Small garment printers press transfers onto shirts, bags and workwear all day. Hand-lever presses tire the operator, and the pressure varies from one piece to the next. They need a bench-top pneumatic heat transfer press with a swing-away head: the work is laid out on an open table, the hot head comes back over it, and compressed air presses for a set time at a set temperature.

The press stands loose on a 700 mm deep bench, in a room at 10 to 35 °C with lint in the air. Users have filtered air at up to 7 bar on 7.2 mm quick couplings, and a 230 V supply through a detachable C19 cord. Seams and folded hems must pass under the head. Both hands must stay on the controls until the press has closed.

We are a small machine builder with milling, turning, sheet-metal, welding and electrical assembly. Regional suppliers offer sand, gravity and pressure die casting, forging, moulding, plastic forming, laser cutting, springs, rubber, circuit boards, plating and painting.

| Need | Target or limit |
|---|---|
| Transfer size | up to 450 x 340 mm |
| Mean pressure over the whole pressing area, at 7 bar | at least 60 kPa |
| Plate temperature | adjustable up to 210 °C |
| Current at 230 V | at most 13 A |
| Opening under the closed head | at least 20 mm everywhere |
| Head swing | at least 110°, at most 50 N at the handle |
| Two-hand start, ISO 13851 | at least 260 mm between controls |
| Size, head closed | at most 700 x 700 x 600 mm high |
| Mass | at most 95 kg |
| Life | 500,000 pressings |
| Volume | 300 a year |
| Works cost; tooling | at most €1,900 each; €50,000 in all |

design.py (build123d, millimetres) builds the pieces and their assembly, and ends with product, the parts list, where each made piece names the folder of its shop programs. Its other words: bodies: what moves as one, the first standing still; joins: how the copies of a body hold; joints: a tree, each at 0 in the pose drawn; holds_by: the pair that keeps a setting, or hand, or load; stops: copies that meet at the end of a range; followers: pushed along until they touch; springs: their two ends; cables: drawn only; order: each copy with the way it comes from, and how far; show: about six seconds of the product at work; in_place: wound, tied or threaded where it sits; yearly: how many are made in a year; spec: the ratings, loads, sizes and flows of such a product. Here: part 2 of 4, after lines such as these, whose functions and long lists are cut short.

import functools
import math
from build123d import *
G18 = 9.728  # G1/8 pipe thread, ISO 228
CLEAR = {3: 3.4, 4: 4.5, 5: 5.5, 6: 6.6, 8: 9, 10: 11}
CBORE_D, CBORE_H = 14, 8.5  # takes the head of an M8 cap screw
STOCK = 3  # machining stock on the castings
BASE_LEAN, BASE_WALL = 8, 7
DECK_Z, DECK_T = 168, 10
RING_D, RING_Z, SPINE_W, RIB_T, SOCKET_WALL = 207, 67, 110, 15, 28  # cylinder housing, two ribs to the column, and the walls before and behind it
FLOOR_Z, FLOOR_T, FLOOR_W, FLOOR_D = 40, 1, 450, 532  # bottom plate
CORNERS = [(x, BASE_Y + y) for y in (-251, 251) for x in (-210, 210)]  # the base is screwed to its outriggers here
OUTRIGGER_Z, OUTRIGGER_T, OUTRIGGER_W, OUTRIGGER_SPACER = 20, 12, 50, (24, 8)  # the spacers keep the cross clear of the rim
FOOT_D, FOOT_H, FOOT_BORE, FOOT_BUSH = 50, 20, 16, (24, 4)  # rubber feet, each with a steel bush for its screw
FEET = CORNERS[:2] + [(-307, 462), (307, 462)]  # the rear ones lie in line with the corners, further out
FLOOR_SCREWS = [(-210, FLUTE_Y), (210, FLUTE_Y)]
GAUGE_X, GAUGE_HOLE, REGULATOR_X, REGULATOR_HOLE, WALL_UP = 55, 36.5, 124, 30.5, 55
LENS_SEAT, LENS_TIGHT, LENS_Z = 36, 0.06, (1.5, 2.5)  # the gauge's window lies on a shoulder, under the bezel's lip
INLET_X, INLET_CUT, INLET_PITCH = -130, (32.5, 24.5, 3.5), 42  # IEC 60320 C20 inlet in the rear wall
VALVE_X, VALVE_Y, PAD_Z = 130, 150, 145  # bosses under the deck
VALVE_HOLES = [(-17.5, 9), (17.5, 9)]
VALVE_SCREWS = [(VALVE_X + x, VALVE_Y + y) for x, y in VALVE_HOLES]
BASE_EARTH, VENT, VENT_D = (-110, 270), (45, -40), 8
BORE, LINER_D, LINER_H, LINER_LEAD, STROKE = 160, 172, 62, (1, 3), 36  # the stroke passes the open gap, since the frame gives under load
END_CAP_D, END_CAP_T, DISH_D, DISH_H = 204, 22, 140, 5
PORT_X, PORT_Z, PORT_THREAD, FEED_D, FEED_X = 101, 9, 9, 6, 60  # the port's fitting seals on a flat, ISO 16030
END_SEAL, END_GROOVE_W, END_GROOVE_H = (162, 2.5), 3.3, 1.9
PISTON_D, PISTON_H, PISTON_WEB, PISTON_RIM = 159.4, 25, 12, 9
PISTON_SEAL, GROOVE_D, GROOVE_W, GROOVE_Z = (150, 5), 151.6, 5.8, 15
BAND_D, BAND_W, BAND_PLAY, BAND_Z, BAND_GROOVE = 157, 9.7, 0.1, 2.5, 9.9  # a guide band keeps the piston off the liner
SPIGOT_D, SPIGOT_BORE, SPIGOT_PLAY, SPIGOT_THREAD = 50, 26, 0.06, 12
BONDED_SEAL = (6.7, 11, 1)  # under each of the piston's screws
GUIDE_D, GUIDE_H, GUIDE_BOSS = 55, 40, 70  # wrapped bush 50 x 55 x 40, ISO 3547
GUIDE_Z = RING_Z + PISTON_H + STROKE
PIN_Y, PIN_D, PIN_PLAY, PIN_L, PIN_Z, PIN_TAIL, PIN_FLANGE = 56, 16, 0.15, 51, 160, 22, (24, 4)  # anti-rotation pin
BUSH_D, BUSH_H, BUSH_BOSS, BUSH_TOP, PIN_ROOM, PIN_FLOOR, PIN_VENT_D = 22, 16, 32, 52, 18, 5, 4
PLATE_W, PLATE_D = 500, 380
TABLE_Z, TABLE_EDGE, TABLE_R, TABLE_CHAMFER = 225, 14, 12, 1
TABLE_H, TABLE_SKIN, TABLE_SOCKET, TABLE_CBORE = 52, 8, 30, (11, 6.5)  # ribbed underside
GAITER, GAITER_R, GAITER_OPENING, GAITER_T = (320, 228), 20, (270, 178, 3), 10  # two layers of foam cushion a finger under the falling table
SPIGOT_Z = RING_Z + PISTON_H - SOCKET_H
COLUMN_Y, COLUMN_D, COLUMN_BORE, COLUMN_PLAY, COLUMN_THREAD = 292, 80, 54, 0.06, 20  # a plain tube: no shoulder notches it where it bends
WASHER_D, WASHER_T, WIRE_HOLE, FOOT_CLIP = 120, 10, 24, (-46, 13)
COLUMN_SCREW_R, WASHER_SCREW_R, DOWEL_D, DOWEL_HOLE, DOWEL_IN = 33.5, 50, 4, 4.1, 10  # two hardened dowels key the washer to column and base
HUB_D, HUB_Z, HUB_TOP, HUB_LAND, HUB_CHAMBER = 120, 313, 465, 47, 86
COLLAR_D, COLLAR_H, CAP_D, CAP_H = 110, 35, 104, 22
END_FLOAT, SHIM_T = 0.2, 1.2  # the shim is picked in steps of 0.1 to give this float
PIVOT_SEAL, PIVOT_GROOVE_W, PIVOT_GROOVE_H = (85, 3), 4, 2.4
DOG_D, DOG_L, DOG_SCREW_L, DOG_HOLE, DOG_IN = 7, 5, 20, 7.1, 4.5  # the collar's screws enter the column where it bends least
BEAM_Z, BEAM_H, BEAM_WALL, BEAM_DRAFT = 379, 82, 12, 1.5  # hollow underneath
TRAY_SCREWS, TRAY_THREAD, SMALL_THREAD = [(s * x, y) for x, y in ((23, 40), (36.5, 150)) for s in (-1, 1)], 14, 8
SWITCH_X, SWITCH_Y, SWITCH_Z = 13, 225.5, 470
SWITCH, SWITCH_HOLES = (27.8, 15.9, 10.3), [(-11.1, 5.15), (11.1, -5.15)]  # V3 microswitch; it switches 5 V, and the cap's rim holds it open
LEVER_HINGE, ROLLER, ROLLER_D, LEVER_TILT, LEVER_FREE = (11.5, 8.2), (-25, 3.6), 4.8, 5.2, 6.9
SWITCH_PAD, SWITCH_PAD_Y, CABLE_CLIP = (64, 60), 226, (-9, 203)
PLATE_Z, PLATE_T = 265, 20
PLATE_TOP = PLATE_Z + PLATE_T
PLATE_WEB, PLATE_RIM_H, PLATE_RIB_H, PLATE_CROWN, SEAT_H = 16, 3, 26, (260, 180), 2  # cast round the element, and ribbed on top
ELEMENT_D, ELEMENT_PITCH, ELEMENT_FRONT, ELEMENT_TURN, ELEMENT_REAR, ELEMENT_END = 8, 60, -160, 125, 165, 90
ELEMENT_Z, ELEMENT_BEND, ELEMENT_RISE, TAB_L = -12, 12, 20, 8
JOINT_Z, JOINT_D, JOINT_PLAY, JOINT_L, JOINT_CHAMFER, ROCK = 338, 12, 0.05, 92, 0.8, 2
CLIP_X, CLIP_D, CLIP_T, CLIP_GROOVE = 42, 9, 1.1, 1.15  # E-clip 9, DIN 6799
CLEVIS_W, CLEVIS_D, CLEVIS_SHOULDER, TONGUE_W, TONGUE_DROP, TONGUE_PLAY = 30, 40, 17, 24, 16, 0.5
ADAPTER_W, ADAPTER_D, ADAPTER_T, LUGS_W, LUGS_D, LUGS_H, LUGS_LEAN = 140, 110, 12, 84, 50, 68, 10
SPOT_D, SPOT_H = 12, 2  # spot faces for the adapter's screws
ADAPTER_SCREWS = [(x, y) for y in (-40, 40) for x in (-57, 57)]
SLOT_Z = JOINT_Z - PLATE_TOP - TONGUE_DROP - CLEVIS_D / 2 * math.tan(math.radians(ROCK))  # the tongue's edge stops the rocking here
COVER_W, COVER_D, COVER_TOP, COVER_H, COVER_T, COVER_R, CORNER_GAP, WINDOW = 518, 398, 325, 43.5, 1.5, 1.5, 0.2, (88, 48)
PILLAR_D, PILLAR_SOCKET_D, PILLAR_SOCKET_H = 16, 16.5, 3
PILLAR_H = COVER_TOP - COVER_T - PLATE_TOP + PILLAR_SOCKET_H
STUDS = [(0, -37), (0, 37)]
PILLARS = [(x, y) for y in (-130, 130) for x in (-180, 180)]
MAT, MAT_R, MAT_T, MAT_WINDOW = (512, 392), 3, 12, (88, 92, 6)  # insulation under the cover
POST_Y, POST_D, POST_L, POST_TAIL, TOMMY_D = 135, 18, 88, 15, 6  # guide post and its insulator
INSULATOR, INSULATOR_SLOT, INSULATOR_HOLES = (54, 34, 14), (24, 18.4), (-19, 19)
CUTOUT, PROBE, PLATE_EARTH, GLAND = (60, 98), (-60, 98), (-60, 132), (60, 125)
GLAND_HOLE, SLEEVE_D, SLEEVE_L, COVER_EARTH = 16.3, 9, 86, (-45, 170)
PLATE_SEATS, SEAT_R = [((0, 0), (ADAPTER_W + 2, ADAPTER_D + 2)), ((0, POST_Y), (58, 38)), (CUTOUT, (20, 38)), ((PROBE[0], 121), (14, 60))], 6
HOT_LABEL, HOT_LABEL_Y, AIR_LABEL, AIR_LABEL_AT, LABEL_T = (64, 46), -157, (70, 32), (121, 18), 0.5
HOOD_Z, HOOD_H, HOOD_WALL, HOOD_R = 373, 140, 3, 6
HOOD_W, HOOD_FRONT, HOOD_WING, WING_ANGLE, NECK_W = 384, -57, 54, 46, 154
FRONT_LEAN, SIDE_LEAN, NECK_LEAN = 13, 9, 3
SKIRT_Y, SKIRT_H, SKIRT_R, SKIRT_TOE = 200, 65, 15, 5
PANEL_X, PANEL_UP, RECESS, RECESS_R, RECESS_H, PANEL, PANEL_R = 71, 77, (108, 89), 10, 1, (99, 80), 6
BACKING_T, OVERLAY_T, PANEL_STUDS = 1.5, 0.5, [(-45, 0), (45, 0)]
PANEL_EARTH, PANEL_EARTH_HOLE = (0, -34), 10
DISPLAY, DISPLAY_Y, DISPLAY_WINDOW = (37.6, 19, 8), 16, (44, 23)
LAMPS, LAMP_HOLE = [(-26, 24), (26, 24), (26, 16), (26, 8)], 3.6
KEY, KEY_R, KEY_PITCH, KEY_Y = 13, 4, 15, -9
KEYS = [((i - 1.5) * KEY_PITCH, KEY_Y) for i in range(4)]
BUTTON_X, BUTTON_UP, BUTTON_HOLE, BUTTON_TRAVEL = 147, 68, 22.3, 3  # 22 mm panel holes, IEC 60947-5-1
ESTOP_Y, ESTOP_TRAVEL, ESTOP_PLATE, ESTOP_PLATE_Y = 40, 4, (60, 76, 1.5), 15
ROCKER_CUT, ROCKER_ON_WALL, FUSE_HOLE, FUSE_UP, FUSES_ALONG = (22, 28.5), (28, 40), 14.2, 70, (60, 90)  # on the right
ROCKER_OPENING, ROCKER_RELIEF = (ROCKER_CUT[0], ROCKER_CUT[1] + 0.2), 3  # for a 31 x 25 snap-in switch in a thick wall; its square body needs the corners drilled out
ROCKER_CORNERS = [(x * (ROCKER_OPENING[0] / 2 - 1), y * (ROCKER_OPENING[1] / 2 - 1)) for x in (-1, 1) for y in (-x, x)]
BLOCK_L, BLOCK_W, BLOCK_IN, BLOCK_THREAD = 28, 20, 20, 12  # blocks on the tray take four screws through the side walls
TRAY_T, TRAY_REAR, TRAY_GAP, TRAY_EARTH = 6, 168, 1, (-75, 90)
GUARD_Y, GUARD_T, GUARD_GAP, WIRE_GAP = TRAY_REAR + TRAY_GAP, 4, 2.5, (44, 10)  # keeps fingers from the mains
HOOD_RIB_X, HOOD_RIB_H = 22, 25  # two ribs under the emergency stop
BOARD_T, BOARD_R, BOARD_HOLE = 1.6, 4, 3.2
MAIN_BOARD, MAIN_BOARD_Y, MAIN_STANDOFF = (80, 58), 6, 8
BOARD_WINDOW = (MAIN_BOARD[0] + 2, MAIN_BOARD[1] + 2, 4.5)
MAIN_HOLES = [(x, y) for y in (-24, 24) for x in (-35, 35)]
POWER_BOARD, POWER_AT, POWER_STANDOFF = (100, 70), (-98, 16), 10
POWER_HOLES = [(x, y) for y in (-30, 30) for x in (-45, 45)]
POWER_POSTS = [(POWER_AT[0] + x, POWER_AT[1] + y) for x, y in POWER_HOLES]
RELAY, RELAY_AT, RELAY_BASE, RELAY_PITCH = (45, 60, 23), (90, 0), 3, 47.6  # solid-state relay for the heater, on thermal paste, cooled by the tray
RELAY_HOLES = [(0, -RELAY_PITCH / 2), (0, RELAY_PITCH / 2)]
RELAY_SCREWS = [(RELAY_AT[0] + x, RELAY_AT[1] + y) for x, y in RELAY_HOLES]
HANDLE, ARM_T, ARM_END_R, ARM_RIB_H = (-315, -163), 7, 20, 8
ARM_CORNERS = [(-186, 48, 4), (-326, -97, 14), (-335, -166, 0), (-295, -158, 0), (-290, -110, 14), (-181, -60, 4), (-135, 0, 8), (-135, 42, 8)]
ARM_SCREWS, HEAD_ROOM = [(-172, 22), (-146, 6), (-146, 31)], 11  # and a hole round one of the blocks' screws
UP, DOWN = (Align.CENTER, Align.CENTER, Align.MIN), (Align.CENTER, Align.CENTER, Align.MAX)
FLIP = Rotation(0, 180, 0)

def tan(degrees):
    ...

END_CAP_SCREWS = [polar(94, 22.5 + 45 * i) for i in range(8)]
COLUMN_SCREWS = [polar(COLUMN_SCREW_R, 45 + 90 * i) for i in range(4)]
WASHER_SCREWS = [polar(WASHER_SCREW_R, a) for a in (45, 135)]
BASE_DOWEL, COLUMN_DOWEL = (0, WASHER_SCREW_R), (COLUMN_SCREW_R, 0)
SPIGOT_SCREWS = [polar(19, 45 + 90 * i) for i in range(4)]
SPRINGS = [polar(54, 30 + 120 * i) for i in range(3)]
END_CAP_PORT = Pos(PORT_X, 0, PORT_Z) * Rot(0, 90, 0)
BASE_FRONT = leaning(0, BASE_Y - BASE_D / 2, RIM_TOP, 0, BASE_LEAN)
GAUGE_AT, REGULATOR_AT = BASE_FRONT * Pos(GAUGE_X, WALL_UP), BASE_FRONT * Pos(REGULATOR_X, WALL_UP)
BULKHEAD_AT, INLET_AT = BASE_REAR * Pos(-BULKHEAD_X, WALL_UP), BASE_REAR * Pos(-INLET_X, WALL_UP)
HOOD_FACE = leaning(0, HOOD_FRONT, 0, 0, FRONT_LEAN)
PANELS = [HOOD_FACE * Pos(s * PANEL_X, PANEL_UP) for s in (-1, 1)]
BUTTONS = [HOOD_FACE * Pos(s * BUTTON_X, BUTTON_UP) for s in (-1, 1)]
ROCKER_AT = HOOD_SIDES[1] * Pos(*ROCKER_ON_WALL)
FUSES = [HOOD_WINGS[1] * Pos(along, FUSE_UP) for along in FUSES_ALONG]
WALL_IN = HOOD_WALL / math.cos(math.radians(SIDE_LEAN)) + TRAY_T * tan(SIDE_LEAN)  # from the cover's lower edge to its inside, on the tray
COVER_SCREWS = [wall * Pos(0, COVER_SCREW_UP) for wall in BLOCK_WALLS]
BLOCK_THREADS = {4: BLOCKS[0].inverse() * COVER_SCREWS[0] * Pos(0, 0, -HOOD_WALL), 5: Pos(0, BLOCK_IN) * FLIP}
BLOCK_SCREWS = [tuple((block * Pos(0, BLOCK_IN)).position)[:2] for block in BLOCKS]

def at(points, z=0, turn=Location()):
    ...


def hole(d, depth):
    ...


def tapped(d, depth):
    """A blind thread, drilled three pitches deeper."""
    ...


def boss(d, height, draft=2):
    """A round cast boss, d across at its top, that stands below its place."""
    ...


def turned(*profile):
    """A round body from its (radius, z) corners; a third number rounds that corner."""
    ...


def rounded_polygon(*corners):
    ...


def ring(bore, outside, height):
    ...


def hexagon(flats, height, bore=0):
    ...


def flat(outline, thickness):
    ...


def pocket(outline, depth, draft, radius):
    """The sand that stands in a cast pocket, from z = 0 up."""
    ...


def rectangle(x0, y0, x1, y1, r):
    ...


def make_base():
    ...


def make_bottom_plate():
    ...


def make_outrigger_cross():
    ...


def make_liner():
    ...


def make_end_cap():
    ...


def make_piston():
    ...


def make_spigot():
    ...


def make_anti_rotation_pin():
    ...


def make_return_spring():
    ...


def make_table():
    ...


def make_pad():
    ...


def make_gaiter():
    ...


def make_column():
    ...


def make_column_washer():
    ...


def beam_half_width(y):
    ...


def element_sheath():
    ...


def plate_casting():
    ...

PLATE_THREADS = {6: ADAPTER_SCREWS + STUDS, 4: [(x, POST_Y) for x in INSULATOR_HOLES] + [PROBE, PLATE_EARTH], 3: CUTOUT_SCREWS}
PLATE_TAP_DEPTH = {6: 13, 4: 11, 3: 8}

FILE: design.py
def make_heat_plate():
    with BuildPart() as plate:
        add(plate_casting())
        with Locations((0, 0, -PLATE_T)):  # pressing face and edges are milled
            Box(PLATE_W, PLATE_D, PLATE_T + PLATE_RIB_H, align=UP, mode=Mode.INTERSECT)
        with BuildSketch():
            for middle, size in PLATE_SEATS:
                with Locations(middle):
                    RectangleRounded(*size, SEAT_R)
        extrude(amount=PLATE_RIB_H, mode=Mode.SUBTRACT)
        with Locations(PILLARS + STUDS):
            hole(PILLAR_SOCKET_D, PILLAR_SOCKET_H)
        for d, points in PLATE_THREADS.items():
            with Locations(points):
                tapped(d, PLATE_TAP_DEPTH[d])
        add(element_sheath(), mode=Mode.SUBTRACT)
    return plate.part


@functools.cache
def adapter_casting():
    with BuildPart() as adapter:
        with BuildSketch(Plane.XY.offset(-STOCK)):
            RectangleRounded(ADAPTER_W, ADAPTER_D, 12)
        extrude(amount=ADAPTER_T + STOCK, taper=2)
        with BuildSketch(Plane.XY.offset(ADAPTER_T)):
            Rectangle(LUGS_W, LUGS_D)
        with BuildSketch(Plane.XY.offset(LUGS_H)):
            Rectangle(LUGS_W - 4, LUGS_D - 2 * (LUGS_H - ADAPTER_T) * tan(LUGS_LEAN))
        loft(ruled=True)
        fillet(adapter.edges().group_by(Axis.Z)[-1].filter_by(Axis.X), 6)
        fillet([e for e in adapter.edges() if abs(e.center().Z - ADAPTER_T) < 0.01 and abs(e.center().X) + abs(e.center().Y) <= LUGS_W / 2 + 0.1], 3)
        with Locations(Pos(0, 0, LUGS_H) * FLIP):
            add(pocket(rectangle(STOCK - TONGUE_W / 2, -LUGS_D, TONGUE_W / 2 - STOCK, LUGS_D, 5), LUGS_H - SLOT_Z - STOCK, 2, 3), mode=Mode.SUBTRACT)
    return adapter.part


def make_adapter():
    with BuildPart() as adapter:
        add(adapter_casting())
        split(bisect_by=Plane.XY)
        with Locations((0, 0, SLOT_Z)):
            Box(TONGUE_W + TONGUE_PLAY, LUGS_D, LUGS_H, align=UP, mode=Mode.SUBTRACT)
        with Locations((0, 0, JOINT_Z - PLATE_TOP)):
            Cylinder(JOINT_D / 2, LUGS_W, rotation=(0, 90, 0), mode=Mode.SUBTRACT)
        with Locations(at(ADAPTER_SCREWS, ADAPTER_T)):
            CounterBoreHole(CLEAR[6] / 2, SPOT_D / 2, SPOT_H)
        with Locations(at(STUDS, ADAPTER_T + 4)):
            hole(PILLAR_SOCKET_D + 1.5, ADAPTER_T + 4)
    return adapter.part


MAT_HOLES = (PILLARS, PILLAR_D + 1), ([(0, POST_Y), GLAND], POST_D + 6), ([(COVER_EARTH[0], COVER_EARTH[1] - 8)], 32)


def make_insulating_mat():
    with BuildPart() as mat:
        with BuildSketch():
            RectangleRounded(*MAT, MAT_R)
            RectangleRounded(*MAT_WINDOW, mode=Mode.SUBTRACT)
            for points, d in MAT_HOLES:
                with Locations(points):
                    Circle(d / 2, mode=Mode.SUBTRACT)
        extrude(amount=MAT_T)
    return mat.part


def insulator_outline():
    with BuildSketch() as outline:
        RectangleRounded(*INSULATOR[:2], 4)
        SlotOverall(*INSULATOR_SLOT, rotation=90, mode=Mode.SUBTRACT)
        with Locations([(x, 0) for x in INSULATOR_HOLES]):
            Circle(CLEAR[4] / 2, mode=Mode.SUBTRACT)
    return outline.face()


def make_guide_insulator():
    return flat(insulator_outline(), INSULATOR[2])


def make_pillar():
    return ring(CLEAR[6], PILLAR_D, PILLAR_H)


def heater_cover_top():
    """The flat between the four bends, with its openings."""
    with BuildSketch() as top:
        Rectangle(COVER_W - 2 * (COVER_R + COVER_T), COVER_D - 2 * (COVER_R + COVER_T))
        Rectangle(*WINDOW, mode=Mode.SUBTRACT)
        for points, d in ((STUDS, CLEAR[6]), ([(0, POST_Y)], POST_D + 4), ([GLAND], GLAND_HOLE)):
            with Locations(points):
                Circle(d / 2, mode=Mode.SUBTRACT)
    return top.face()


def make_heater_cover():
    bend = COVER_R + COVER_T
    with BuildPart() as cover:  # its origin is on its top face
        extrude(heater_cover_top(), amount=-COVER_T)
        with Locations(COVER_EARTH):
            hole(4, COVER_T)
        for angle, across, along in ((0, COVER_W, COVER_D), (90, COVER_D, COVER_W), (180, COVER_W, COVER_D), (270, COVER_D, COVER_W)):
            x = across / 2
            with BuildSketch(Plane.XZ.rotated((0, 0, angle))):
                with Locations((x - bend, -bend)):
                    Circle(bend)
                    Circle(COVER_R, mode=Mode.SUBTRACT)
                    Rectangle(bend, bend, align=Align.MIN, mode=Mode.INTERSECT)
            extrude(amount=along / 2 - bend, both=True)
            with Locations(Rot(0, 0, angle) * Pos(x - COVER_T / 2, 0, -bend)):  # the flanges all but meet at the corners
                Box(COVER_T, along - 2 * (COVER_T + CORNER_GAP), COVER_H - bend, align=DOWN)
    return cover.part


def label_outline(size):
    return rectangle(-size[0] / 2, -size[1] / 2, size[0] / 2, size[1] / 2, 1)


def make_hot_surface_label():
    return flat(label_outline(HOT_LABEL), LABEL_T)


def make_pressure_label():
    return flat(label_outline(AIR_LABEL), LABEL_T)


# ---------------------------------------------------------------- instrument cover, tray and handle arm

def wing_plan(inset, rear):
    """The wide front part of the instrument cover at its lower edge, drawn in by inset and cut off at y = rear."""
    x, y = HOOD_W / 2 - inset, HOOD_WING - inset * tan(45 - WING_ANGLE / 2)
    half = [(x, HOOD_FRONT + inset), (x, y), (x - (rear - y) / tan(WING_ANGLE), rear)]
    return half + [(-x, y) for x, y in reversed(half)]


@functools.cache
def hood_body(inset):
    """The instrument cover as a solid: its outside at 0, the forming tool at one wall."""
    with BuildPart() as body:
        extrude(rounded_polygon(*wing_plan(inset / math.cos(math.radians(SIDE_LEAN)), SKIRT_Y + 10)), amount=HOOD_H - inset, taper=SIDE_LEAN)
        split(bisect_by=Plane(HOOD_FACE).offset(-inset), keep=Keep.BOTTOM)
        with BuildSketch():
            with Locations((0, (COLUMN_Y + 2 * HOOD_WING) / 2)):
                SlotCenterToCenter(COLUMN_Y - 2 * HOOD_WING, NECK_W - 2 * inset, rotation=90)
        extrude(amount=HOOD_H - inset, taper=NECK_LEAN)
        upright = [e for e in body.edges() if 1 < e.center().Z < HOOD_H - inset - 1 and e.center().Y < SKIRT_Y]
        fillet([e for e in upright if e.center().Y > 2 * HOOD_WING], 2 * HOOD_R + inset)
        fillet([e for e in body.edges() if 1 < e.center().Z < HOOD_H - inset - 1 and e.center().Y < 2 * HOOD_WING], HOOD_R + 1 - inset)
        fillet(body.edges().group_by(Axis.Z)[-1], HOOD_R - inset)
    return body.part

def make_instrument_cover():
    with BuildPart() as cover:
        add(hood_body(0))
        add(hood_body(HOOD_WALL), mode=Mode.SUBTRACT)
        with BuildSketch(Plane.YZ):  # the skirt is cut away round the hub
            add(rounded_polygon((SKIRT_Y - 2 * SKIRT_TOE, -1), (SKIRT_Y - 2 * SKIRT_TOE, 0), (SKIRT_Y, 0, SKIRT_TOE), (SKIRT_Y, SKIRT_H, SKIRT_R),
                                (COLUMN_Y + NECK_W, SKIRT_H), (COLUMN_Y + NECK_W, -1)))
        extrude(amount=NECK_W, both=True, mode=Mode.SUBTRACT)
        with BuildSketch(*[Plane(p) for p in PANELS]):
            RectangleRounded(*RECESS, RECESS_R)
        extrude(amount=-RECESS_H, mode=Mode.SUBTRACT)
        with BuildSketch(Plane(PANELS[0])):
            with Locations((0, MAIN_BOARD_Y)):
                RectangleRounded(*BOARD_WINDOW)
            with Locations(PANEL_STUDS):
                Circle(CLEAR[3] / 2)
            with Locations(PANEL_EARTH):
                Circle(PANEL_EARTH_HOLE / 2)
        with BuildSketch(Plane(ROCKER_AT)):
            Rectangle(*ROCKER_OPENING)
            with Locations(ROCKER_CORNERS):
                Circle(ROCKER_RELIEF / 2)
        extrude(amount=-HOOD_WALL - 1, mode=Mode.SUBTRACT)
        with Locations(*BUTTONS, (0, ESTOP_Y, HOOD_H)):
            hole(BUTTON_HOLE, HOOD_WALL + 1)
        with Locations(FUSES):
            hole(FUSE_HOLE, HOOD_WALL + 1)
        with Locations(COVER_SCREWS):
            hole(CLEAR[4], HOOD_WALL + 1)
    return cover.part

def guard_outline():
    """Seen along y: it fills the cover's neck round the beam, and leaves a slit for the wires."""
    roof, foot, beam = HOOD_H - HOOD_WALL, NECK_W / 2 - HOOD_WALL, beam_half_width(GUARD_Y + GUARD_T) + GUARD_GAP
    crown = BEAM_Z + BEAM_H - HOOD_Z
    half = [(WIRE_GAP[0] / 2, crown + WIRE_GAP[1] - GUARD_GAP, 3), (WIRE_GAP[0] / 2, crown, 2), (beam, crown, 2), (beam, 0, 2), (foot, 0, 2),
            (foot - roof * tan(NECK_LEAN), roof, HOOD_R - 2)]
    return rounded_polygon(*half, *[(-x, z, r) for x, z, r in reversed(half)])


def make_guard():
    return flat(guard_outline(), GUARD_T)


def hood_rib_outline():
    """Seen along x: under the roof, from the front wall to the guard."""
    roof, front = HOOD_H - HOOD_WALL, HOOD_FRONT + HOOD_WALL / math.cos(math.radians(FRONT_LEAN))
    low = roof - HOOD_RIB_H
    return rounded_polygon((front + low * tan(FRONT_LEAN), low), (GUARD_Y, low), (GUARD_Y, roof), (front + roof * tan(FRONT_LEAN), roof, HOOD_R - 2))


def make_cover_rib():
    return flat(hood_rib_outline(), GUARD_T)


def make_screw_block():
    with BuildPart() as block:
        with BuildSketch(Plane.YZ):
            Polygon((0, 0), (BLOCK_L, 0), (BLOCK_L, BLOCK_W), (BLOCK_W * tan(SIDE_LEAN), BLOCK_W), align=None)
        extrude(amount=BLOCK_W / 2, both=True)
        for d, place in BLOCK_THREADS.items():
            with Locations(place):
                tapped(d, BLOCK_THREAD)
    return block.part


def name_plate_outline():
    w, h = RECESS[0] / 2 - 0.4, RECESS[1] / 2 - 0.4
    return rectangle(-w, -h, w, h, RECESS_R)


def make_name_plate():
    return flat(name_plate_outline(), BACKING_T)


def backing_plate_outline():
    with BuildSketch() as outline:
        add(name_plate_outline())
        with Locations((0, DISPLAY_Y)):
            Rectangle(DISPLAY[0] + 1, DISPLAY[1] + 1, mode=Mode.SUBTRACT)
        with Locations((0, KEY_Y)):
            RectangleRounded(3 * KEY_PITCH + KEY + 1, KEY + 1, KEY_R, mode=Mode.SUBTRACT)
        with Locations(LAMPS):
            Circle(LAMP_HOLE / 2, mode=Mode.SUBTRACT)
    return outline.face()


CLINCH_HOLES = {3: PANEL_STUDS, 4: [PANEL_EARTH], 4.2: [(x, y + MAIN_BOARD_Y) for x, y in MAIN_HOLES]}


def make_backing_plate():
    with BuildPart() as plate:
        extrude(backing_plate_outline(), amount=BACKING_T)
        for d, points in CLINCH_HOLES.items():
            with Locations(at(points, BACKING_T)):
                hole(d, BACKING_T)
    return plate.part


def overlay_outline(keypad):
    with BuildSketch() as outline:
        RectangleRounded(*PANEL, PANEL_R)
        if keypad:
            with Locations((0, DISPLAY_Y)):
                RectangleRounded(*DISPLAY_WINDOW, 2, mode=Mode.SUBTRACT)
            with Locations(KEYS):
                RectangleRounded(KEY + 0.8, KEY + 0.8, KEY_R + 0.4, mode=Mode.SUBTRACT)
            with Locations(LAMPS):
                Circle(LAMP_HOLE / 2, mode=Mode.SUBTRACT)
    return outline.face()


def make_keypad_overlay():
    return flat(overlay_outline(True), OVERLAY_T)


def make_name_overlay():
    return flat(overlay_outline(False), OVERLAY_T)


def stop_label_outline():
    with BuildSketch() as outline:
        with Locations((0, ESTOP_PLATE_Y)):
            RectangleRounded(*ESTOP_PLATE[:2], 1)
        Circle(BUTTON_HOLE / 2, mode=Mode.SUBTRACT)
    return outline.face()


def make_stop_label():
    return flat(stop_label_outline(), ESTOP_PLATE[2])


def board_outline(size, holes):
    with BuildSketch() as outline:
        RectangleRounded(*size, BOARD_R)
        with Locations(holes):
            Circle(BOARD_HOLE / 2, mode=Mode.SUBTRACT)
    return outline.face()


def make_main_board():
    return flat(board_outline(MAIN_BOARD, MAIN_HOLES), BOARD_T)


def make_power_board():
    return flat(board_outline(POWER_BOARD, POWER_HOLES), BOARD_T)


TRAY_THREADS = {6: ARM_SCREWS, 4: [TRAY_EARTH] + RELAY_SCREWS, 3: POWER_POSTS}


def tray_outline():
    with BuildSketch() as outline:
        add(rounded_polygon(*[(x, y, 6) for x, y in wing_plan(WALL_IN + TRAY_GAP, TRAY_REAR)]))
        RectangleRounded(CLEVIS_W + 4, CLEVIS_D + 4, 2, mode=Mode.SUBTRACT)
        for points, d in ((TRAY_SCREWS, CLEAR[6]), ([(0, POST_Y)], POST_D + 2), ([GLAND], WIRE_HOLE)):
            with Locations(points):
                Circle(d / 2, mode=Mode.SUBTRACT)
    return outline.face()


def make_tray():
    with BuildPart() as tray:
        extrude(tray_outline(), amount=TRAY_T)
        for d, points in [*TRAY_THREADS.items(), (CLEAR[5], BLOCK_SCREWS)]:
            with Locations(at(points, TRAY_T)):
                hole(d, TRAY_T)
    return tray.part


@functools.cache
def arm_casting():
    """Its origin is on its top face, over the plate's middle."""
    x, y = HANDLE
    with BuildPart() as arm:
        with BuildSketch(Plane.XY.offset(STOCK)):
            add(rounded_polygon(*ARM_CORNERS))
            with Locations(HANDLE):
                Circle(ARM_END_R + 0.4)
        extrude(amount=-ARM_T - STOCK, taper=2)
        with Locations(Pos(x, y, -ARM_T - ARM_RIB_H) * FLIP):
            boss(2 * ARM_END_R - 2 * ARM_RIB_H * tan(40), ARM_RIB_H, 40)
        knee = (ARM_CORNERS[1][0] + 20, ARM_CORNERS[1][1] - 3)
        for ends in (((x, y), knee), (knee, (-170, -5))):  # the rib underneath
            with BuildSketch(Plane.XY.offset(-ARM_T)):
                SlotArc(Edge.make_line(*ends), 28)
            extrude(amount=1 - ARM_RIB_H, taper=45)
    return arm.part


def make_handle_arm():
    with BuildPart() as arm:
        add(arm_casting())
        split(bisect_by=Plane.XY, keep=Keep.BOTTOM)
        for points, d in (([HANDLE], 12), (ARM_SCREWS, CLEAR[6]), (BLOCK_SCREWS[:1], HEAD_ROOM)):
            with Locations(points):
                hole(d, ARM_T + ARM_RIB_H)
    return arm.part


# ---------------------------------------------------------------- standard parts

CAP_HEADS = {6: (10, 6, 5), 8: (13, 8, 6)}  # diameter, height, socket
CLIP_EAR, CLIP_BORE, CLIP_LOOP = 2.4, 12, (13, 0, 7.3)  # P-clip: its doubled ear, and its loop from the screw
PAN_HEADS = {3: (5.6, 2.4), 4: (8, 3.1), 5: (9.5, 3.7)}


def make_cap_screw(d, length):
    across, high, socket = CAP_HEADS[d]
    with BuildPart() as screw:
        add(turned((0, -length), (d / 2, -length), (d / 2, 0), (across / 2, 0), (across / 2, high, 0.6), (0, high)))
        add(Pos(0, 0, high / 2) * hexagon(socket, high), mode=Mode.SUBTRACT)
    return screw.part


def make_button_screw(length):
    with BuildPart() as screw:
        add(turned((0, -length), (3, -length), (3, 0), (5.25, 0), (5.25, 3.3, 2.7), (0, 3.3)))
        add(Pos(0, 0, 1.2) * hexagon(4, 3), mode=Mode.SUBTRACT)
    return screw.part


def make_pan_screw(d, length):
    across, high = PAN_HEADS[d]
    return turned((0, -length), (d / 2, -length), (d / 2, 0), (across / 2, 0), (across / 2, high, high / 2), (0, high))


def make_rod(d, z0, z1):
    return turned((0, z0), (d / 2, z0), (d / 2, z1), (0, z1))


def make_dome_nut():
    with BuildPart() as nut:
        add(hexagon(10, 4.8))
        add(turned((0, 4.8), (4.75, 4.8), (4.75, 12, 4.7), (0, 12)))
        Cylinder(3, 7.2, align=UP, mode=Mode.SUBTRACT)
    return nut.part


def make_lock_nut():
    with BuildPart() as nut:
        add(hexagon(16, 8.4, 10))
        add(turned((5, 8.4), (7.5, 8.4), (7.5, 11.4, 1), (5, 11.4)))
    return nut.part


def make_dog_screw():
    return turned((0, -DOG_SCREW_L), (DOG_D / 2, -DOG_SCREW_L), (DOG_D / 2, DOG_L - DOG_SCREW_L), (5, DOG_L - DOG_SCREW_L), (5, 0), (0, 0))


def make_o_ring(bore, cord):
    with BuildPart() as seal:
        Torus((bore + cord) / 2, cord / 2)
    return seal.part


def make_e_clip():
    with BuildPart() as clip:
        add(ring(CLIP_D, 18.5, CLIP_T))
        with BuildSketch():
            Polygon((0, -3.8), (2.4, -3.8), (10, -5.5), (10, 5.5), (2.4, 3.8), (0, 3.8), align=None)
        extrude(amount=CLIP_T, mode=Mode.SUBTRACT)
    return clip.part


def make_standoff():
    with BuildPart() as standoff:
        add(hexagon(5.5, POWER_STANDOFF))
        Cylinder(1.5, TRAY_T, align=DOWN)
        with Locations((0, 0, POWER_STANDOFF)):
            hole(3, 7)
    return standoff.part


def make_foot():
    r, bore, (bush, t) = FOOT_D / 2, FOOT_BORE / 2, FOOT_BUSH
    return turned((bore, -FOOT_H), (r, -FOOT_H, 1.5), (r, 0), (bush / 2, 0), (bush / 2, -t), (bore, -t))


def make_grease_nipple():
    with BuildPart() as nipple:
        add(turned((0, -5.5), (G18 / 2, -5.5), (G18 / 2, 0), (2.4, 3), (2.4, 6), (3.25, 7.5), (2, 10.5), (0, 10.5)))
        add(hexagon(11, 3))
    return nipple.part


def make_cable_bush():
    r = WIRE_HOLE / 2
    return turned((r - 2.5, -6), (r, -6), (r, 0), (r + 2.5, 0), (r + 2.5, 2), (r - 2.5, 2, 1.5))


def make_gland():
    with BuildPart() as gland:
        add(turned((SLEEVE_D / 2, -6), (8, -6), (8, 0), (8.9, 0), (8.9, 21, 3), (SLEEVE_D / 2, 21)))
        add(hexagon(18, 5, SLEEVE_D))
    return gland.part


def make_lug(barrel):
    with BuildPart() as lug:
        with BuildSketch():
            Circle(4)
            Rectangle(8, 3, align=(Align.MIN, Align.CENTER))
            Circle(2.15, mode=Mode.SUBTRACT)
        extrude(amount=1)
        with Locations(Pos(6, 0, 2.2) * Rot(0, 90, 0)):
            Cylinder(2.1, barrel, align=UP)
    return lug.part


def make_cable_clip():
    with BuildPart() as clip:
        with BuildSketch():
            RectangleRounded(14, 10, 2)
            Circle(2.15, mode=Mode.SUBTRACT)
        extrude(amount=CLIP_EAR)
        add(Pos(*CLIP_LOOP) * Rot(90, 0, 0) * Pos(0, 0, -5) * ring(CLIP_BORE, CLIP_BORE + CLIP_EAR, 10))
        with Locations((CLIP_LOOP[0] / 2 + 2.5, 0)):
            Box(CLIP_LOOP[0] - 5, 10, CLIP_EAR / 2, align=UP)
    return clip.part


def make_handle_grip():
    return turned((6, 0), (11, 0), (14, 2, 1), (16.5, 29), (16.5, 83), (10, 86.5, 20), (3, 88), (3, 86), (0, 86), (0, 50), (6, 50))


# ---------------------------------------------------------------- air parts: G1/8 ports and 6 mm tube

TUBE_D, TUBE_BORE, TUBE_IN, PORT_DEPTH = 6, 4, 17, 8
ELBOW_MOUTH, STRAIGHT_MOUTH = Pos(21, 0, 14) * Rot(0, 90, 0), Pos(0, 0, 19)
REGULATOR_PORTS = [Pos(20, 0, -40) * Rot(0, 90, 0), Pos(-20, 0, -40) * Rot(0, -90, 0) * Rot(0, 0, 180), Pos(0, 20, -40) * Rot(-90, 0, 0) * Rot(0, 0, 180)]  # in, out, gauge
VALVE_PORTS = [Pos(-8, -13.5, 9) * Rot(90, 0, 0), Pos(0, 13.5, 9) * Rot(-90, 0, 0) * Rot(0, 0, -90), Pos(8, -13.5, 9) * Rot(90, 0, 0)]  # P, A, R
EXHAUST_PORTS = [Pos(0, 12, VALVE_X - PORT_X) * Rot(-90, 0, 0), Pos(0, 0, 48)]  # inlet, exhaust
GAUGE_PORT, BULKHEAD_PORT = Pos(0, 0, -26) * FLIP * Rot(0, 0, 90), Pos(0, 0, -18) * FLIP


def make_elbow():
    with BuildPart() as elbow:
        add(turned((0, -6), (G18 / 2, -6), (G18 / 2, 0), (6, 0), (6, 20.4, 3), (0, 20.4)))
        add(hexagon(13, 5))
        with Locations(ELBOW_MOUTH):
            Cylinder(6.4, 20, align=DOWN)
            hole(TUBE_D, TUBE_IN)
            hole(TUBE_BORE, 22)
        with Locations((0, 0, 15)):
            hole(TUBE_BORE, 21)
    return elbow.part


def make_straight_fitting():
    with BuildPart() as fitting:
        add(turned((0, -6), (G18 / 2, -6), (G18 / 2, 0), (5.9, 0), (5.9, 19), (0, 19)))
        add(hexagon(13, 5))
        with Locations(STRAIGHT_MOUTH):
            hole(TUBE_D, TUBE_IN)
            hole(TUBE_BORE, 25)
    return fitting.part


def make_silencer():
    return turned((2, -6), (G18 / 2, -6), (G18 / 2, 0), (6, 0), (6, 4), (4, 16), (2, 16))


def make_bulkhead_plug():
    with BuildPart() as plug:  # the nipple fits a 7.2 mm Euro quick coupling
        add(turned((0, -18), (8, -18), (8, 0), (6, 5), (6, 11), (4.7, 12), (4.7, 15), (6, 16), (6, 18), (5, 19), (5, 25), (0, 25)))
        add(hexagon(22, 5))
        with Locations(BULKHEAD_PORT):
            hole(G18, PORT_DEPTH)
            hole(7.2, 43)
    return plug.part


def make_regulator():
    with BuildPart() as body:
        with BuildSketch(Plane.XY.offset(-BASE_WALL)):
            RectangleRounded(40, 40, 6)
        extrude(amount=-49)
        add(make_rod(30, -BASE_WALL, 7.5))
        add(make_rod(18, 7.5, 30))
        with Locations(REGULATOR_PORTS):
            hole(G18, PORT_DEPTH)
            hole(TUBE_BORE, 22)
    return body.part


def make_regulator_knob():
    with BuildPart() as knob:
        with BuildSketch(Plane.XY.offset(8)):
            Circle(13.5)
            with PolarLocations(13.9, 20):
                Circle(1.2, mode=Mode.SUBTRACT)
        extrude(amount=34)
        add(make_rod(18.2, 8, 30.1), mode=Mode.SUBTRACT)
    return knob.part


def make_gauge_case():
    with BuildPart() as case:
        add(turned((0, -26), (18, -26), (18, 0), (21, 0), (21, 4, 1), (17, 4), (17, -2), (1, -2), (1, -5), (0, -5)))
        add(make_rod(LENS_SEAT, *LENS_Z), mode=Mode.SUBTRACT)
        with BuildSketch(Plane.XY.offset(-2)):
            with PolarLocations(14.5, 11, -45, 270, endpoint=True):
                Rectangle(3, 0.6)
        extrude(amount=-0.3, mode=Mode.SUBTRACT)
        with Locations(GAUGE_PORT):
            hole(G18, PORT_DEPTH)
    return case.part


def make_gauge_pointer():
    with BuildPart() as pointer:
        with BuildSketch(Plane.XY.offset(-0.5).rotated((0, 0, 225))):
            Polygon((14, 0), (0, 1), (-8, 2), (-8, -2), (0, -1), align=None)
            Circle(2.5)
        extrude(amount=0.6)
        add(make_rod(2, -5, -0.5))
    return pointer.part


def make_solenoid_valve():
    with BuildPart() as valve:
        with Locations((3.5, 0, 9)):
            Box(61, 27, 18)
        with Locations((47, 12, 9)):
            Box(26, 52, 17)  # coil and plug
        with Locations(at(VALVE_HOLES, 18)):
            hole(3.3, 18)
        with Locations(VALVE_PORTS):
            hole(G18, PORT_DEPTH)
    return valve.part


def make_quick_exhaust():
    with BuildPart() as valve:
        add(turned((0, -7), (G18 / 2, -7), (G18 / 2, 0), (7, 0), (7, 8), (0, 8)))
        with BuildSketch(Plane.XY.offset(8)):
            RectangleRounded(20, 24, 3)
        extrude(amount=40)
        with Locations(EXHAUST_PORTS):
            hole(G18, PORT_DEPTH)
        with Locations(EXHAUST_PORTS[0]):
            hole(TUBE_BORE, 13)
        add(make_rod(5, -7, 31), mode=Mode.SUBTRACT)
    return valve.part


REGULATOR_IN, REGULATOR_OUT, REGULATOR_TAP = (REGULATOR_AT * port for port in REGULATOR_PORTS)
VALVE_AT, EXHAUST_AT = Pos(VALVE_X, VALVE_Y, PAD_Z) * FLIP, Pos(0, 0, RING_Z - END_CAP_T) * END_CAP_PORT
ELBOWS = [REGULATOR_IN, REGULATOR_OUT, REGULATOR_TAP, GAUGE_AT * GAUGE_PORT, VALVE_AT * VALVE_PORTS[1]]
STRAIGHTS = [BULKHEAD_AT * BULKHEAD_PORT, VALVE_AT * VALVE_PORTS[0], EXHAUST_AT * EXHAUST_PORTS[0]]


def air_tube(start, lead_in, end, lead_out):
    """A tube between two fittings' mouths, straight for so far in front of each."""
    corners = [(mouth * Pos(0, 0, z)).position for mouth, z in ((start, -TUBE_IN), (start, lead_in), (end, lead_out), (end, -TUBE_IN))]
    if (corners[1] - corners[2]).length < 1:
        del corners[2]
    with BuildPart() as tube:
        with BuildLine() as path:
            FilletPolyline(*corners, radius=2 * TUBE_D)
        with BuildSketch(Plane(corners[0], z_dir=corners[1] - corners[0])):
            Circle(TUBE_D / 2)
            Circle(TUBE_BORE / 2, mode=Mode.SUBTRACT)
        sweep(path=path.line)
    return tube.part


def make_supply_tube():
    return air_tube(STRAIGHTS[0] * STRAIGHT_MOUTH, 40, ELBOWS[0] * ELBOW_MOUTH, 40)


def make_feed_tube():
    return air_tube(ELBOWS[1] * ELBOW_MOUTH, 12, STRAIGHTS[1] * STRAIGHT_MOUTH, 130)


def make_gauge_tube():
    return air_tube(ELBOWS[2] * ELBOW_MOUTH, REGULATOR_X - GAUGE_X - 21, ELBOWS[3] * ELBOW_MOUTH, 13)


def make_cylinder_tube():
    return air_tube(ELBOWS[4] * ELBOW_MOUTH, 20, STRAIGHTS[2] * STRAIGHT_MOUTH, 40)

# ---------------------------------------------------------------- electric parts

BUTTON_TABS, ESTOP_TABS = [(-4, 0, -30), (4, 0, -30)], [(x, y, -34) for x in (-4.5, 4.5) for y in (-4.5, 4.5)]
ROCKER_TABS, FUSE_TABS = [(x, y, -17) for x in (-5.5, 5.5) for y in (-5, 5)], [(-3, 0, -42), (3, 0, -42)]
INLET_TABS, SWITCH_TABS = [(-8, -4, -20), (8, -4, -20), (0, 5, -20)], [(-13.9, -3, 5), (-13.9, 3, 5)]
RELAY_TERMINALS = [(x, y, 14) for y in (24.3, -24.3) for x in (12.7, -12.7)]  # mains in and out, control plus and minus


def with_tabs(body, places):
    with BuildPart() as unit:
        add(body)
        with Locations(places):
            Box(0.8, 6.3, TAB_L, align=DOWN)
    return unit.part


def make_button_body():
    return with_tabs(turned((0, -30), (11, -30), (11, 0), (15.5, 0), (15.5, 6.5), (15, 6.5), (15, 14, 2), (12.6, 14), (12.6, 4), (0, 4)), BUTTON_TABS)


def make_button_cap():
    return turned((0, 4 + BUTTON_TRAVEL), (12.5, 4 + BUTTON_TRAVEL), (12.5, 16.5, 1.5), (0, 16.5))


def make_estop_body():
    return with_tabs(turned((0, -34), (11, -34), (11, 0), (15, 0), (15, 11), (0, 11)), ESTOP_TABS)


def make_estop_head():
    roof = 11 + ESTOP_TRAVEL
    return turned((0, roof), (15.1, roof), (15.1, 6.5), (17.5, 6.5), (17.5, 14), (20.5, 14, 2.5), (20.5, 22.5, 5), (14, 22.5), (11, 20), (0, 20))


def make_rocker_housing():
    w, h = ROCKER_CUT
    with BuildPart() as housing:
        with BuildSketch():
            RectangleRounded(25, 31, 2)
        extrude(amount=2.2)
        with BuildSketch():
            Rectangle(w - 0.3, h - 0.3)
        extrude(amount=-17)
        with BuildSketch(Plane.YZ):  # snap wedges
            Polygon((h / 2 - 0.2, -11), (h / 2 + 0.6, -HOOD_WALL - 0.1), (h / 2 - 0.2, -HOOD_WALL - 0.1), align=None)
            mirror(about=Plane.YZ)
        extrude(amount=5, both=True)
        with Locations((0, 0, -5.5)):
            Box(w - 3, h - 3, 10, align=UP, mode=Mode.SUBTRACT)
        with Locations(Pos(0, 0, 0.5) * Rot(0, 90, 0)):
            Cylinder(0.85, w - 1, mode=Mode.SUBTRACT)
    return with_tabs(housing.part, ROCKER_TABS)

def make_rocker():
    with BuildPart() as rocker:
        with BuildSketch(Plane.YZ.rotated((-8, 0, 0))):
            Circle(12.5)
            Polygon((0, 2.2), (-13, 4), (-13, -2), (13, -2), (13, 4), align=None, mode=Mode.INTERSECT)
        extrude(amount=9.3, both=True)
        Cylinder(0.8, 20.8, rotation=(0, 90, 0))
    return rocker.part


def make_fuse_holder():
    return with_tabs(turned((0, -42), (7, -42), (7, 0), (9, 0), (9, 3), (7.5, 3), (7.5, 13, 1.5), (0, 13)), FUSE_TABS)


def make_mains_inlet():
    with BuildPart() as inlet:
        with BuildSketch():
            RectangleRounded(52, 31, 5)
            with Locations((-INLET_PITCH / 2, 0), (INLET_PITCH / 2, 0)):
                Circle(CLEAR[3] / 2, mode=Mode.SUBTRACT)
        extrude(amount=3)
        with BuildSketch():
            RectangleRounded(INLET_CUT[0] - 0.5, INLET_CUT[1] - 0.5, INLET_CUT[2])
        extrude(amount=-20)
        with BuildSketch(Plane.XY.offset(3)):
            RectangleRounded(29, 21, 3)
            with Locations((-6.5, -4), (6.5, -4), (0, 4)):
                Rectangle(5, 2, mode=Mode.SUBTRACT)
        extrude(amount=-19, mode=Mode.SUBTRACT)
    return with_tabs(inlet.part, INLET_TABS)


def make_swing_switch():
    with BuildPart() as switch:
        with BuildSketch():
            RectangleRounded(*SWITCH[:2], 1)
            with Locations(LEVER_HINGE):
                Circle(1.8)
                Circle(0.65, mode=Mode.SUBTRACT)
            with Locations(SWITCH_HOLES):
                Circle(1.55, mode=Mode.SUBTRACT)
        extrude(amount=SWITCH[2])
        with Locations((LEVER_HINGE[0], SWITCH[1] / 2, SWITCH[2] / 2)):  # the lever lies between two ears
            Box(5, 4, 4.6, align=(Align.CENTER, Align.MIN, Align.CENTER), mode=Mode.SUBTRACT)
        with Locations(SWITCH_TABS):
            Box(TAB_L, 0.5, 4.8, align=(Align.MAX, Align.CENTER, Align.CENTER))
    return switch.part


def make_switch_lever():
    with BuildPart() as lever:
        Cylinder(0.6, SWITCH[2])
        Box(-ROLLER[0], 0.4, 4.3, align=(Align.MAX, Align.CENTER, Align.CENTER))
        with Locations(ROLLER):
            Cylinder(ROLLER_D / 2, ROLLER_D)
            Box(2, ROLLER[1], 4.3, align=(Align.CENTER, Align.MAX, Align.CENTER))
    return lever.part


def make_cut_out():
    with BuildPart() as cut_out:
        with BuildSketch():
            SlotOverall(32, 8, rotation=90)
            with Locations((0, -12), (0, 12)):
                Circle(CLEAR[3] / 2, mode=Mode.SUBTRACT)
        extrude(amount=0.9)
        Cylinder(8, 13, align=UP)
    return with_tabs(cut_out.part, [(-6, 0, 13 + TAB_L), (6, 0, 13 + TAB_L)])


def make_relay():
    with BuildPart() as relay:
        Box(*RELAY, align=UP)
        with Locations(at(RELAY_HOLES, RELAY[2])):
            CounterBoreHole(CLEAR[4] / 2, 5, RELAY[2] - RELAY_BASE)
        with Locations(RELAY_TERMINALS):
            Box(13, 12, RELAY[2], align=UP, mode=Mode.SUBTRACT)
            Cylinder(4, 3, align=UP)
    return relay.part


def make_element():
    return with_tabs(element_sheath(), [(s * ELEMENT_PITCH / 2, ELEMENT_END, ELEMENT_RISE) for s in (-1, 1)])


def make_display():
    with BuildPart() as display:
        Box(*DISPLAY, align=UP)
        with BuildSketch(Plane.XY.offset(DISPLAY[2])):
            with GridLocations(12.7, 0, 3, 1):
                with GridLocations(0, 6.6, 1, 3):
                    Rectangle(5, 1.3)
                with GridLocations(6.8, 6.6, 2, 2):
                    Rectangle(1.3, 5)
                with Locations((5.2, -6.6)):
                    Circle(0.7)
        extrude(amount=-0.3, mode=Mode.SUBTRACT)
    return display.part


def make_lamp():
    return turned((0, 0), (2, 0), (2, 4), (1.5, 4), (1.5, MAIN_STANDOFF + 1, 1.4), (0, MAIN_STANDOFF + 1))


def make_key():
    with BuildPart() as key:
        Box(12, 12, 3.5, align=UP)
        Cylinder(3, 5, align=UP)
        with BuildSketch(Plane.XY.offset(5)):
            RectangleRounded(KEY, KEY, KEY_R)
        extrude(amount=MAIN_STANDOFF - 3.5)
        fillet(key.edges().group_by(Axis.Z)[-1], 0.8)
    return key.part


# ---------------------------------------------------------------- places

HOOD, ON_PLATE, ON_TRAY = Pos(0, 0, HOOD_Z), Pos(0, 0, PLATE_TOP), Pos(0, 0, BEAM_Z)
COLUMN = Pos(0, COLUMN_Y)
CAP_Z = HUB_TOP + END_FLOAT
BACKING_AT = HOOD * PANELS[0] * Pos(0, 0, -RECESS_H)
PANEL_FACE = BACKING_AT * Pos(0, 0, BACKING_T)
BOARD_FACE = PANEL_FACE * Pos(0, 0, -MAIN_STANDOFF)
MAIN_AT = BOARD_FACE * Pos(0, MAIN_BOARD_Y, -BOARD_T)
POWER_TOP = Pos(*POWER_AT, BEAM_Z + POWER_STANDOFF + BOARD_T)
ESTOP_AT = HOOD * Pos(0, ESTOP_Y, HOOD_H + ESTOP_PLATE[2])
SWITCH_AT = Pos(SWITCH_X, SWITCH_Y, SWITCH_Z)
LEVER_AT = SWITCH_AT * Pos(*LEVER_HINGE, SWITCH[2] / 2) * Rot(0, 0, -LEVER_TILT)
LUGS = [Pos(*BASE_EARTH, PAD_Z) * FLIP, Pos(*TRAY_EARTH, BEAM_Z) * Rot(0, 0, 45), ON_PLATE * Pos(*PLATE_EARTH) * Rot(0, 0, 90)]
EARTH_STUDS = [Pos(*COVER_EARTH, COVER_TOP) * Rot(0, 0, 90) * FLIP, PANEL_FACE * Pos(*PANEL_EARTH) * Rot(180, 0, 0)]
STUD_LUGS = [place * Pos(0, 0, sheet + 3.2) for place, sheet in zip(EARTH_STUDS, (COVER_T, BACKING_T))]
PROBE_AT = ON_PLATE * Pos(*PROBE) * Rot(0, 0, 90)
HANDLE_AT = Pos(*HANDLE, HOOD_Z)
CABLE_BUSHES = [Pos(*GLAND, BEAM_Z), COLUMN * Pos(0, 0, CAP_Z + CAP_H), COLUMN * Pos(0, 0, RING_Z - WASHER_T) * FLIP]
CLIPS = [Pos(*CABLE_CLIP, HUB_TOP) * Rot(0, 0, 180), COLUMN * Pos(*FOOT_CLIP, RING_Z - WASHER_T) * Rot(0, 0, 90) * FLIP]  # hold the wires at both ends of the column

if __name__ == "__main__":
    gaiter, spring, pillar, block = make_gaiter(), make_return_spring(), make_pillar(), make_screw_block()
    m8x16, m8x25, m8x30, m8x40, m8x60, m6x25, m6x20 = (make_cap_screw(*size) for size in ((8, 16), (8, 25), (8, 30), (8, 40), (8, 60), (6, 25), (6, 20)))
    m5x16, m5x12, m4x20, m4x12, m4x8 = (make_pan_screw(*size) for size in ((5, 16), (5, 12), (4, 20), (4, 12), (4, 8)))
    m3x25, m3x20, m3x10, m3x6 = (make_pan_screw(*size) for size in ((3, 25), (3, 20), (3, 10), (3, 6)))
    foot, elbow, straight, silencer, nipple, lug = make_foot(), make_elbow(), make_straight_fitting(), make_silencer(), make_grease_nipple(), make_lug(8)
    pivot_seal, clip, dome_nut, standoff, lamp, key = make_o_ring(*PIVOT_SEAL), make_e_clip(), make_dome_nut(), make_standoff(), make_lamp(), make_key()
    button_body, button_cap, fuse_holder, panel_nut = make_button_body(), make_button_cap(), make_fuse_holder(), hexagon(25, 4, 22)
    assembly = Compound(children=[
        Location((0, 0, 0)) * make_base(),  # Base-1
        Location((0, 0, FLOOR_Z)) * make_bottom_plate(),  # Bottom plate-1
        Location((0, 0, OUTRIGGER_Z)) * make_outrigger_cross(),  # Outrigger cross-1
        *[place * ring(CLEAR[8], *OUTRIGGER_SPACER) for place in at(CORNERS, OUTRIGGER_Z + OUTRIGGER_T)],  # Outrigger spacer
        *[place * m8x40 for place in at(CORNERS[:2], OUTRIGGER_Z - FOOT_BUSH[1], FLIP) + at(CORNERS[2:], OUTRIGGER_Z, FLIP)],  # Outrigger screw
        *[place * foot for place in at(FEET, OUTRIGGER_Z)],  # Foot
        *[place * ring(CLEAR[8], *FOOT_BUSH) for place in at(FEET, OUTRIGGER_Z - FOOT_BUSH[1])],  # Foot bush
        *[place * m8x16 for place in at(FEET[2:], OUTRIGGER_Z - FOOT_BUSH[1], FLIP)],  # Foot screw
        *[place * m5x12 for place in at(FLOOR_SCREWS, FLOOR_Z, FLIP)],  # Bottom screw
        BASE_FRONT * Location(AIR_LABEL_AT) * make_pressure_label(),  # Pressure label-1
        Location((0, 0, GUIDE_Z)) * ring(SPIGOT_D, GUIDE_D, GUIDE_H),  # Guide bush-1
        Location((0, 0, RING_Z)) * make_liner(),  # Cylinder liner-1
        Location((0, 0, RING_Z - END_CAP_T)) * make_end_cap(),  # End cap-1
        Location((0, 0, RING_Z - END_GROOVE_H / 2)) * make_o_ring(*END_SEAL),  # End cap O-ring-1
        *[place * m8x30 for place in at(END_CAP_SCREWS, RING_Z - END_CAP_T + CBORE_H, FLIP)],  # End cap screw
        Location((0, PIN_Y, PIN_Z)) * make_anti_rotation_pin(),  # Anti-rotation pin-1
        Location((0, PIN_Y, DECK_Z)) * make_lock_nut(),  # Pin nut-1
        *[place * spring for place in at(SPRINGS, RING_Z + PISTON_WEB)],  # Return spring
        *[Location((0, 0, DECK_Z + i * GAITER_T)) * gaiter for i in range(2)],  # Gaiter
        Location((0, 0, RING_Z)) * make_piston(),  # Piston-1
        Location((0, 0, RING_Z + GROOVE_Z + GROOVE_W / 2)) * make_o_ring(*PISTON_SEAL),  # Piston O-ring-1
        Location((0, 0, RING_Z + BAND_Z + (BAND_GROOVE - BAND_W) / 2)) * ring(BAND_D, BORE - BAND_PLAY, BAND_W),  # Guide band-1
        Location((0, PIN_Y, RING_Z + BUSH_TOP - BUSH_H)) * ring(PIN_D, BUSH_D, BUSH_H),  # Pin bush-1
        Location((0, 0, SPIGOT_Z)) * make_spigot(),  # Spigot-1
        *[place * ring(*BONDED_SEAL) for place in at(SPIGOT_SCREWS, RING_Z, FLIP)],  # Bonded seal
        *[place * make_button_screw(20) for place in at(SPIGOT_SCREWS, RING_Z - BONDED_SEAL[2], FLIP)],  # Piston screw
        Location((0, 0, TABLE_Z)) * make_table(),  # Table-1
        *[place * m6x25 for place in at(SPIGOT_SCREWS, TABLE_Z - TABLE_CBORE[1])],  # Table screw
        Location((0, 0, TABLE_Z)) * make_pad(),  # Pad-1
        BULKHEAD_AT * make_bulkhead_plug(),  # Bulkhead plug-1
        BULKHEAD_AT * Location((0, 0, -BASE_WALL - 5)) * hexagon(22, 5, 16),  # Bulkhead nut-1
        REGULATOR_AT * make_regulator(),  # Regulator-1
        REGULATOR_AT * make_regulator_knob(),  # Regulator knob-1
        REGULATOR_AT * turned((15, 0), (18, 0), (18, 7, 1), (15, 7)),  # Regulator ring-1
        GAUGE_AT * make_gauge_case(),  # Gauge-1
        GAUGE_AT * make_gauge_pointer(),  # Gauge pointer-1
        GAUGE_AT * make_rod(LENS_SEAT + LENS_TIGHT, *LENS_Z),  # Gauge window-1
        GAUGE_AT * Location((0, 0, -BASE_WALL - 6)) * hexagon(41, 6, 36),  # Gauge nut-1
        VALVE_AT * make_solenoid_valve(),  # Solenoid valve-1
        *[place * m3x25 for place in at(VALVE_SCREWS, PAD_Z - 18, FLIP)],  # Valve screw
        EXHAUST_AT * make_quick_exhaust(),  # Quick-exhaust valve-1
        *[place * silencer for place in (VALVE_AT * VALVE_PORTS[2], EXHAUST_AT * EXHAUST_PORTS[1])],  # Silencer
        *[place * elbow for place in ELBOWS],  # Push-in elbow
        *[place * straight for place in STRAIGHTS],  # Push-in fitting
        Location((0, 0, 0)) * make_supply_tube(),  # Supply tube-1
        Location((0, 0, 0)) * make_feed_tube(),  # Feed tube-1
        Location((0, 0, 0)) * make_gauge_tube(),  # Gauge tube-1
        Location((0, 0, 0)) * make_cylinder_tube(),  # Cylinder tube-1
        INLET_AT * make_mains_inlet(),  # Mains inlet-1
        *[INLET_AT * Location((s * INLET_PITCH / 2, 0, 3)) * m3x10 for s in (-1, 1)],  # Inlet screw
        *[place * lug for place in LUGS + STUD_LUGS],  # Earth lug
        *[place * Location((0, 0, 1)) * ring(4.1, 7.6, 0.9) for place in LUGS + [PROBE_AT] + STUD_LUGS],  # Lock washer
        *[place * make_rod(4, 0, 12) for place in EARTH_STUDS],  # Earth stud
        *[place * Location((0, 0, z)) * hexagon(7, 3.2, 4) for place in STUD_LUGS for z in (-3.2, 1.9)],  # Earth nut
        *[place * Location((0, 0, 1.9)) * m4x8 for place in LUGS + [PROBE_AT]],  # Lug screw
        COLUMN * Location((0, 0, RING_Z)) * make_column(),  # Column-1
        COLUMN * Location((0, 0, RING_Z - WASHER_T)) * make_column_washer(),  # Column washer-1
        *[COLUMN * place * m8x25 for place in at(COLUMN_SCREWS + WASHER_SCREWS, RING_Z - WASHER_T, FLIP)],  # Column screw
        *[COLUMN * place * make_rod(DOWEL_D, 0, 2 * DOWEL_IN) for place in at([BASE_DOWEL, COLUMN_DOWEL], RING_Z - DOWEL_IN)],  # Column dowel
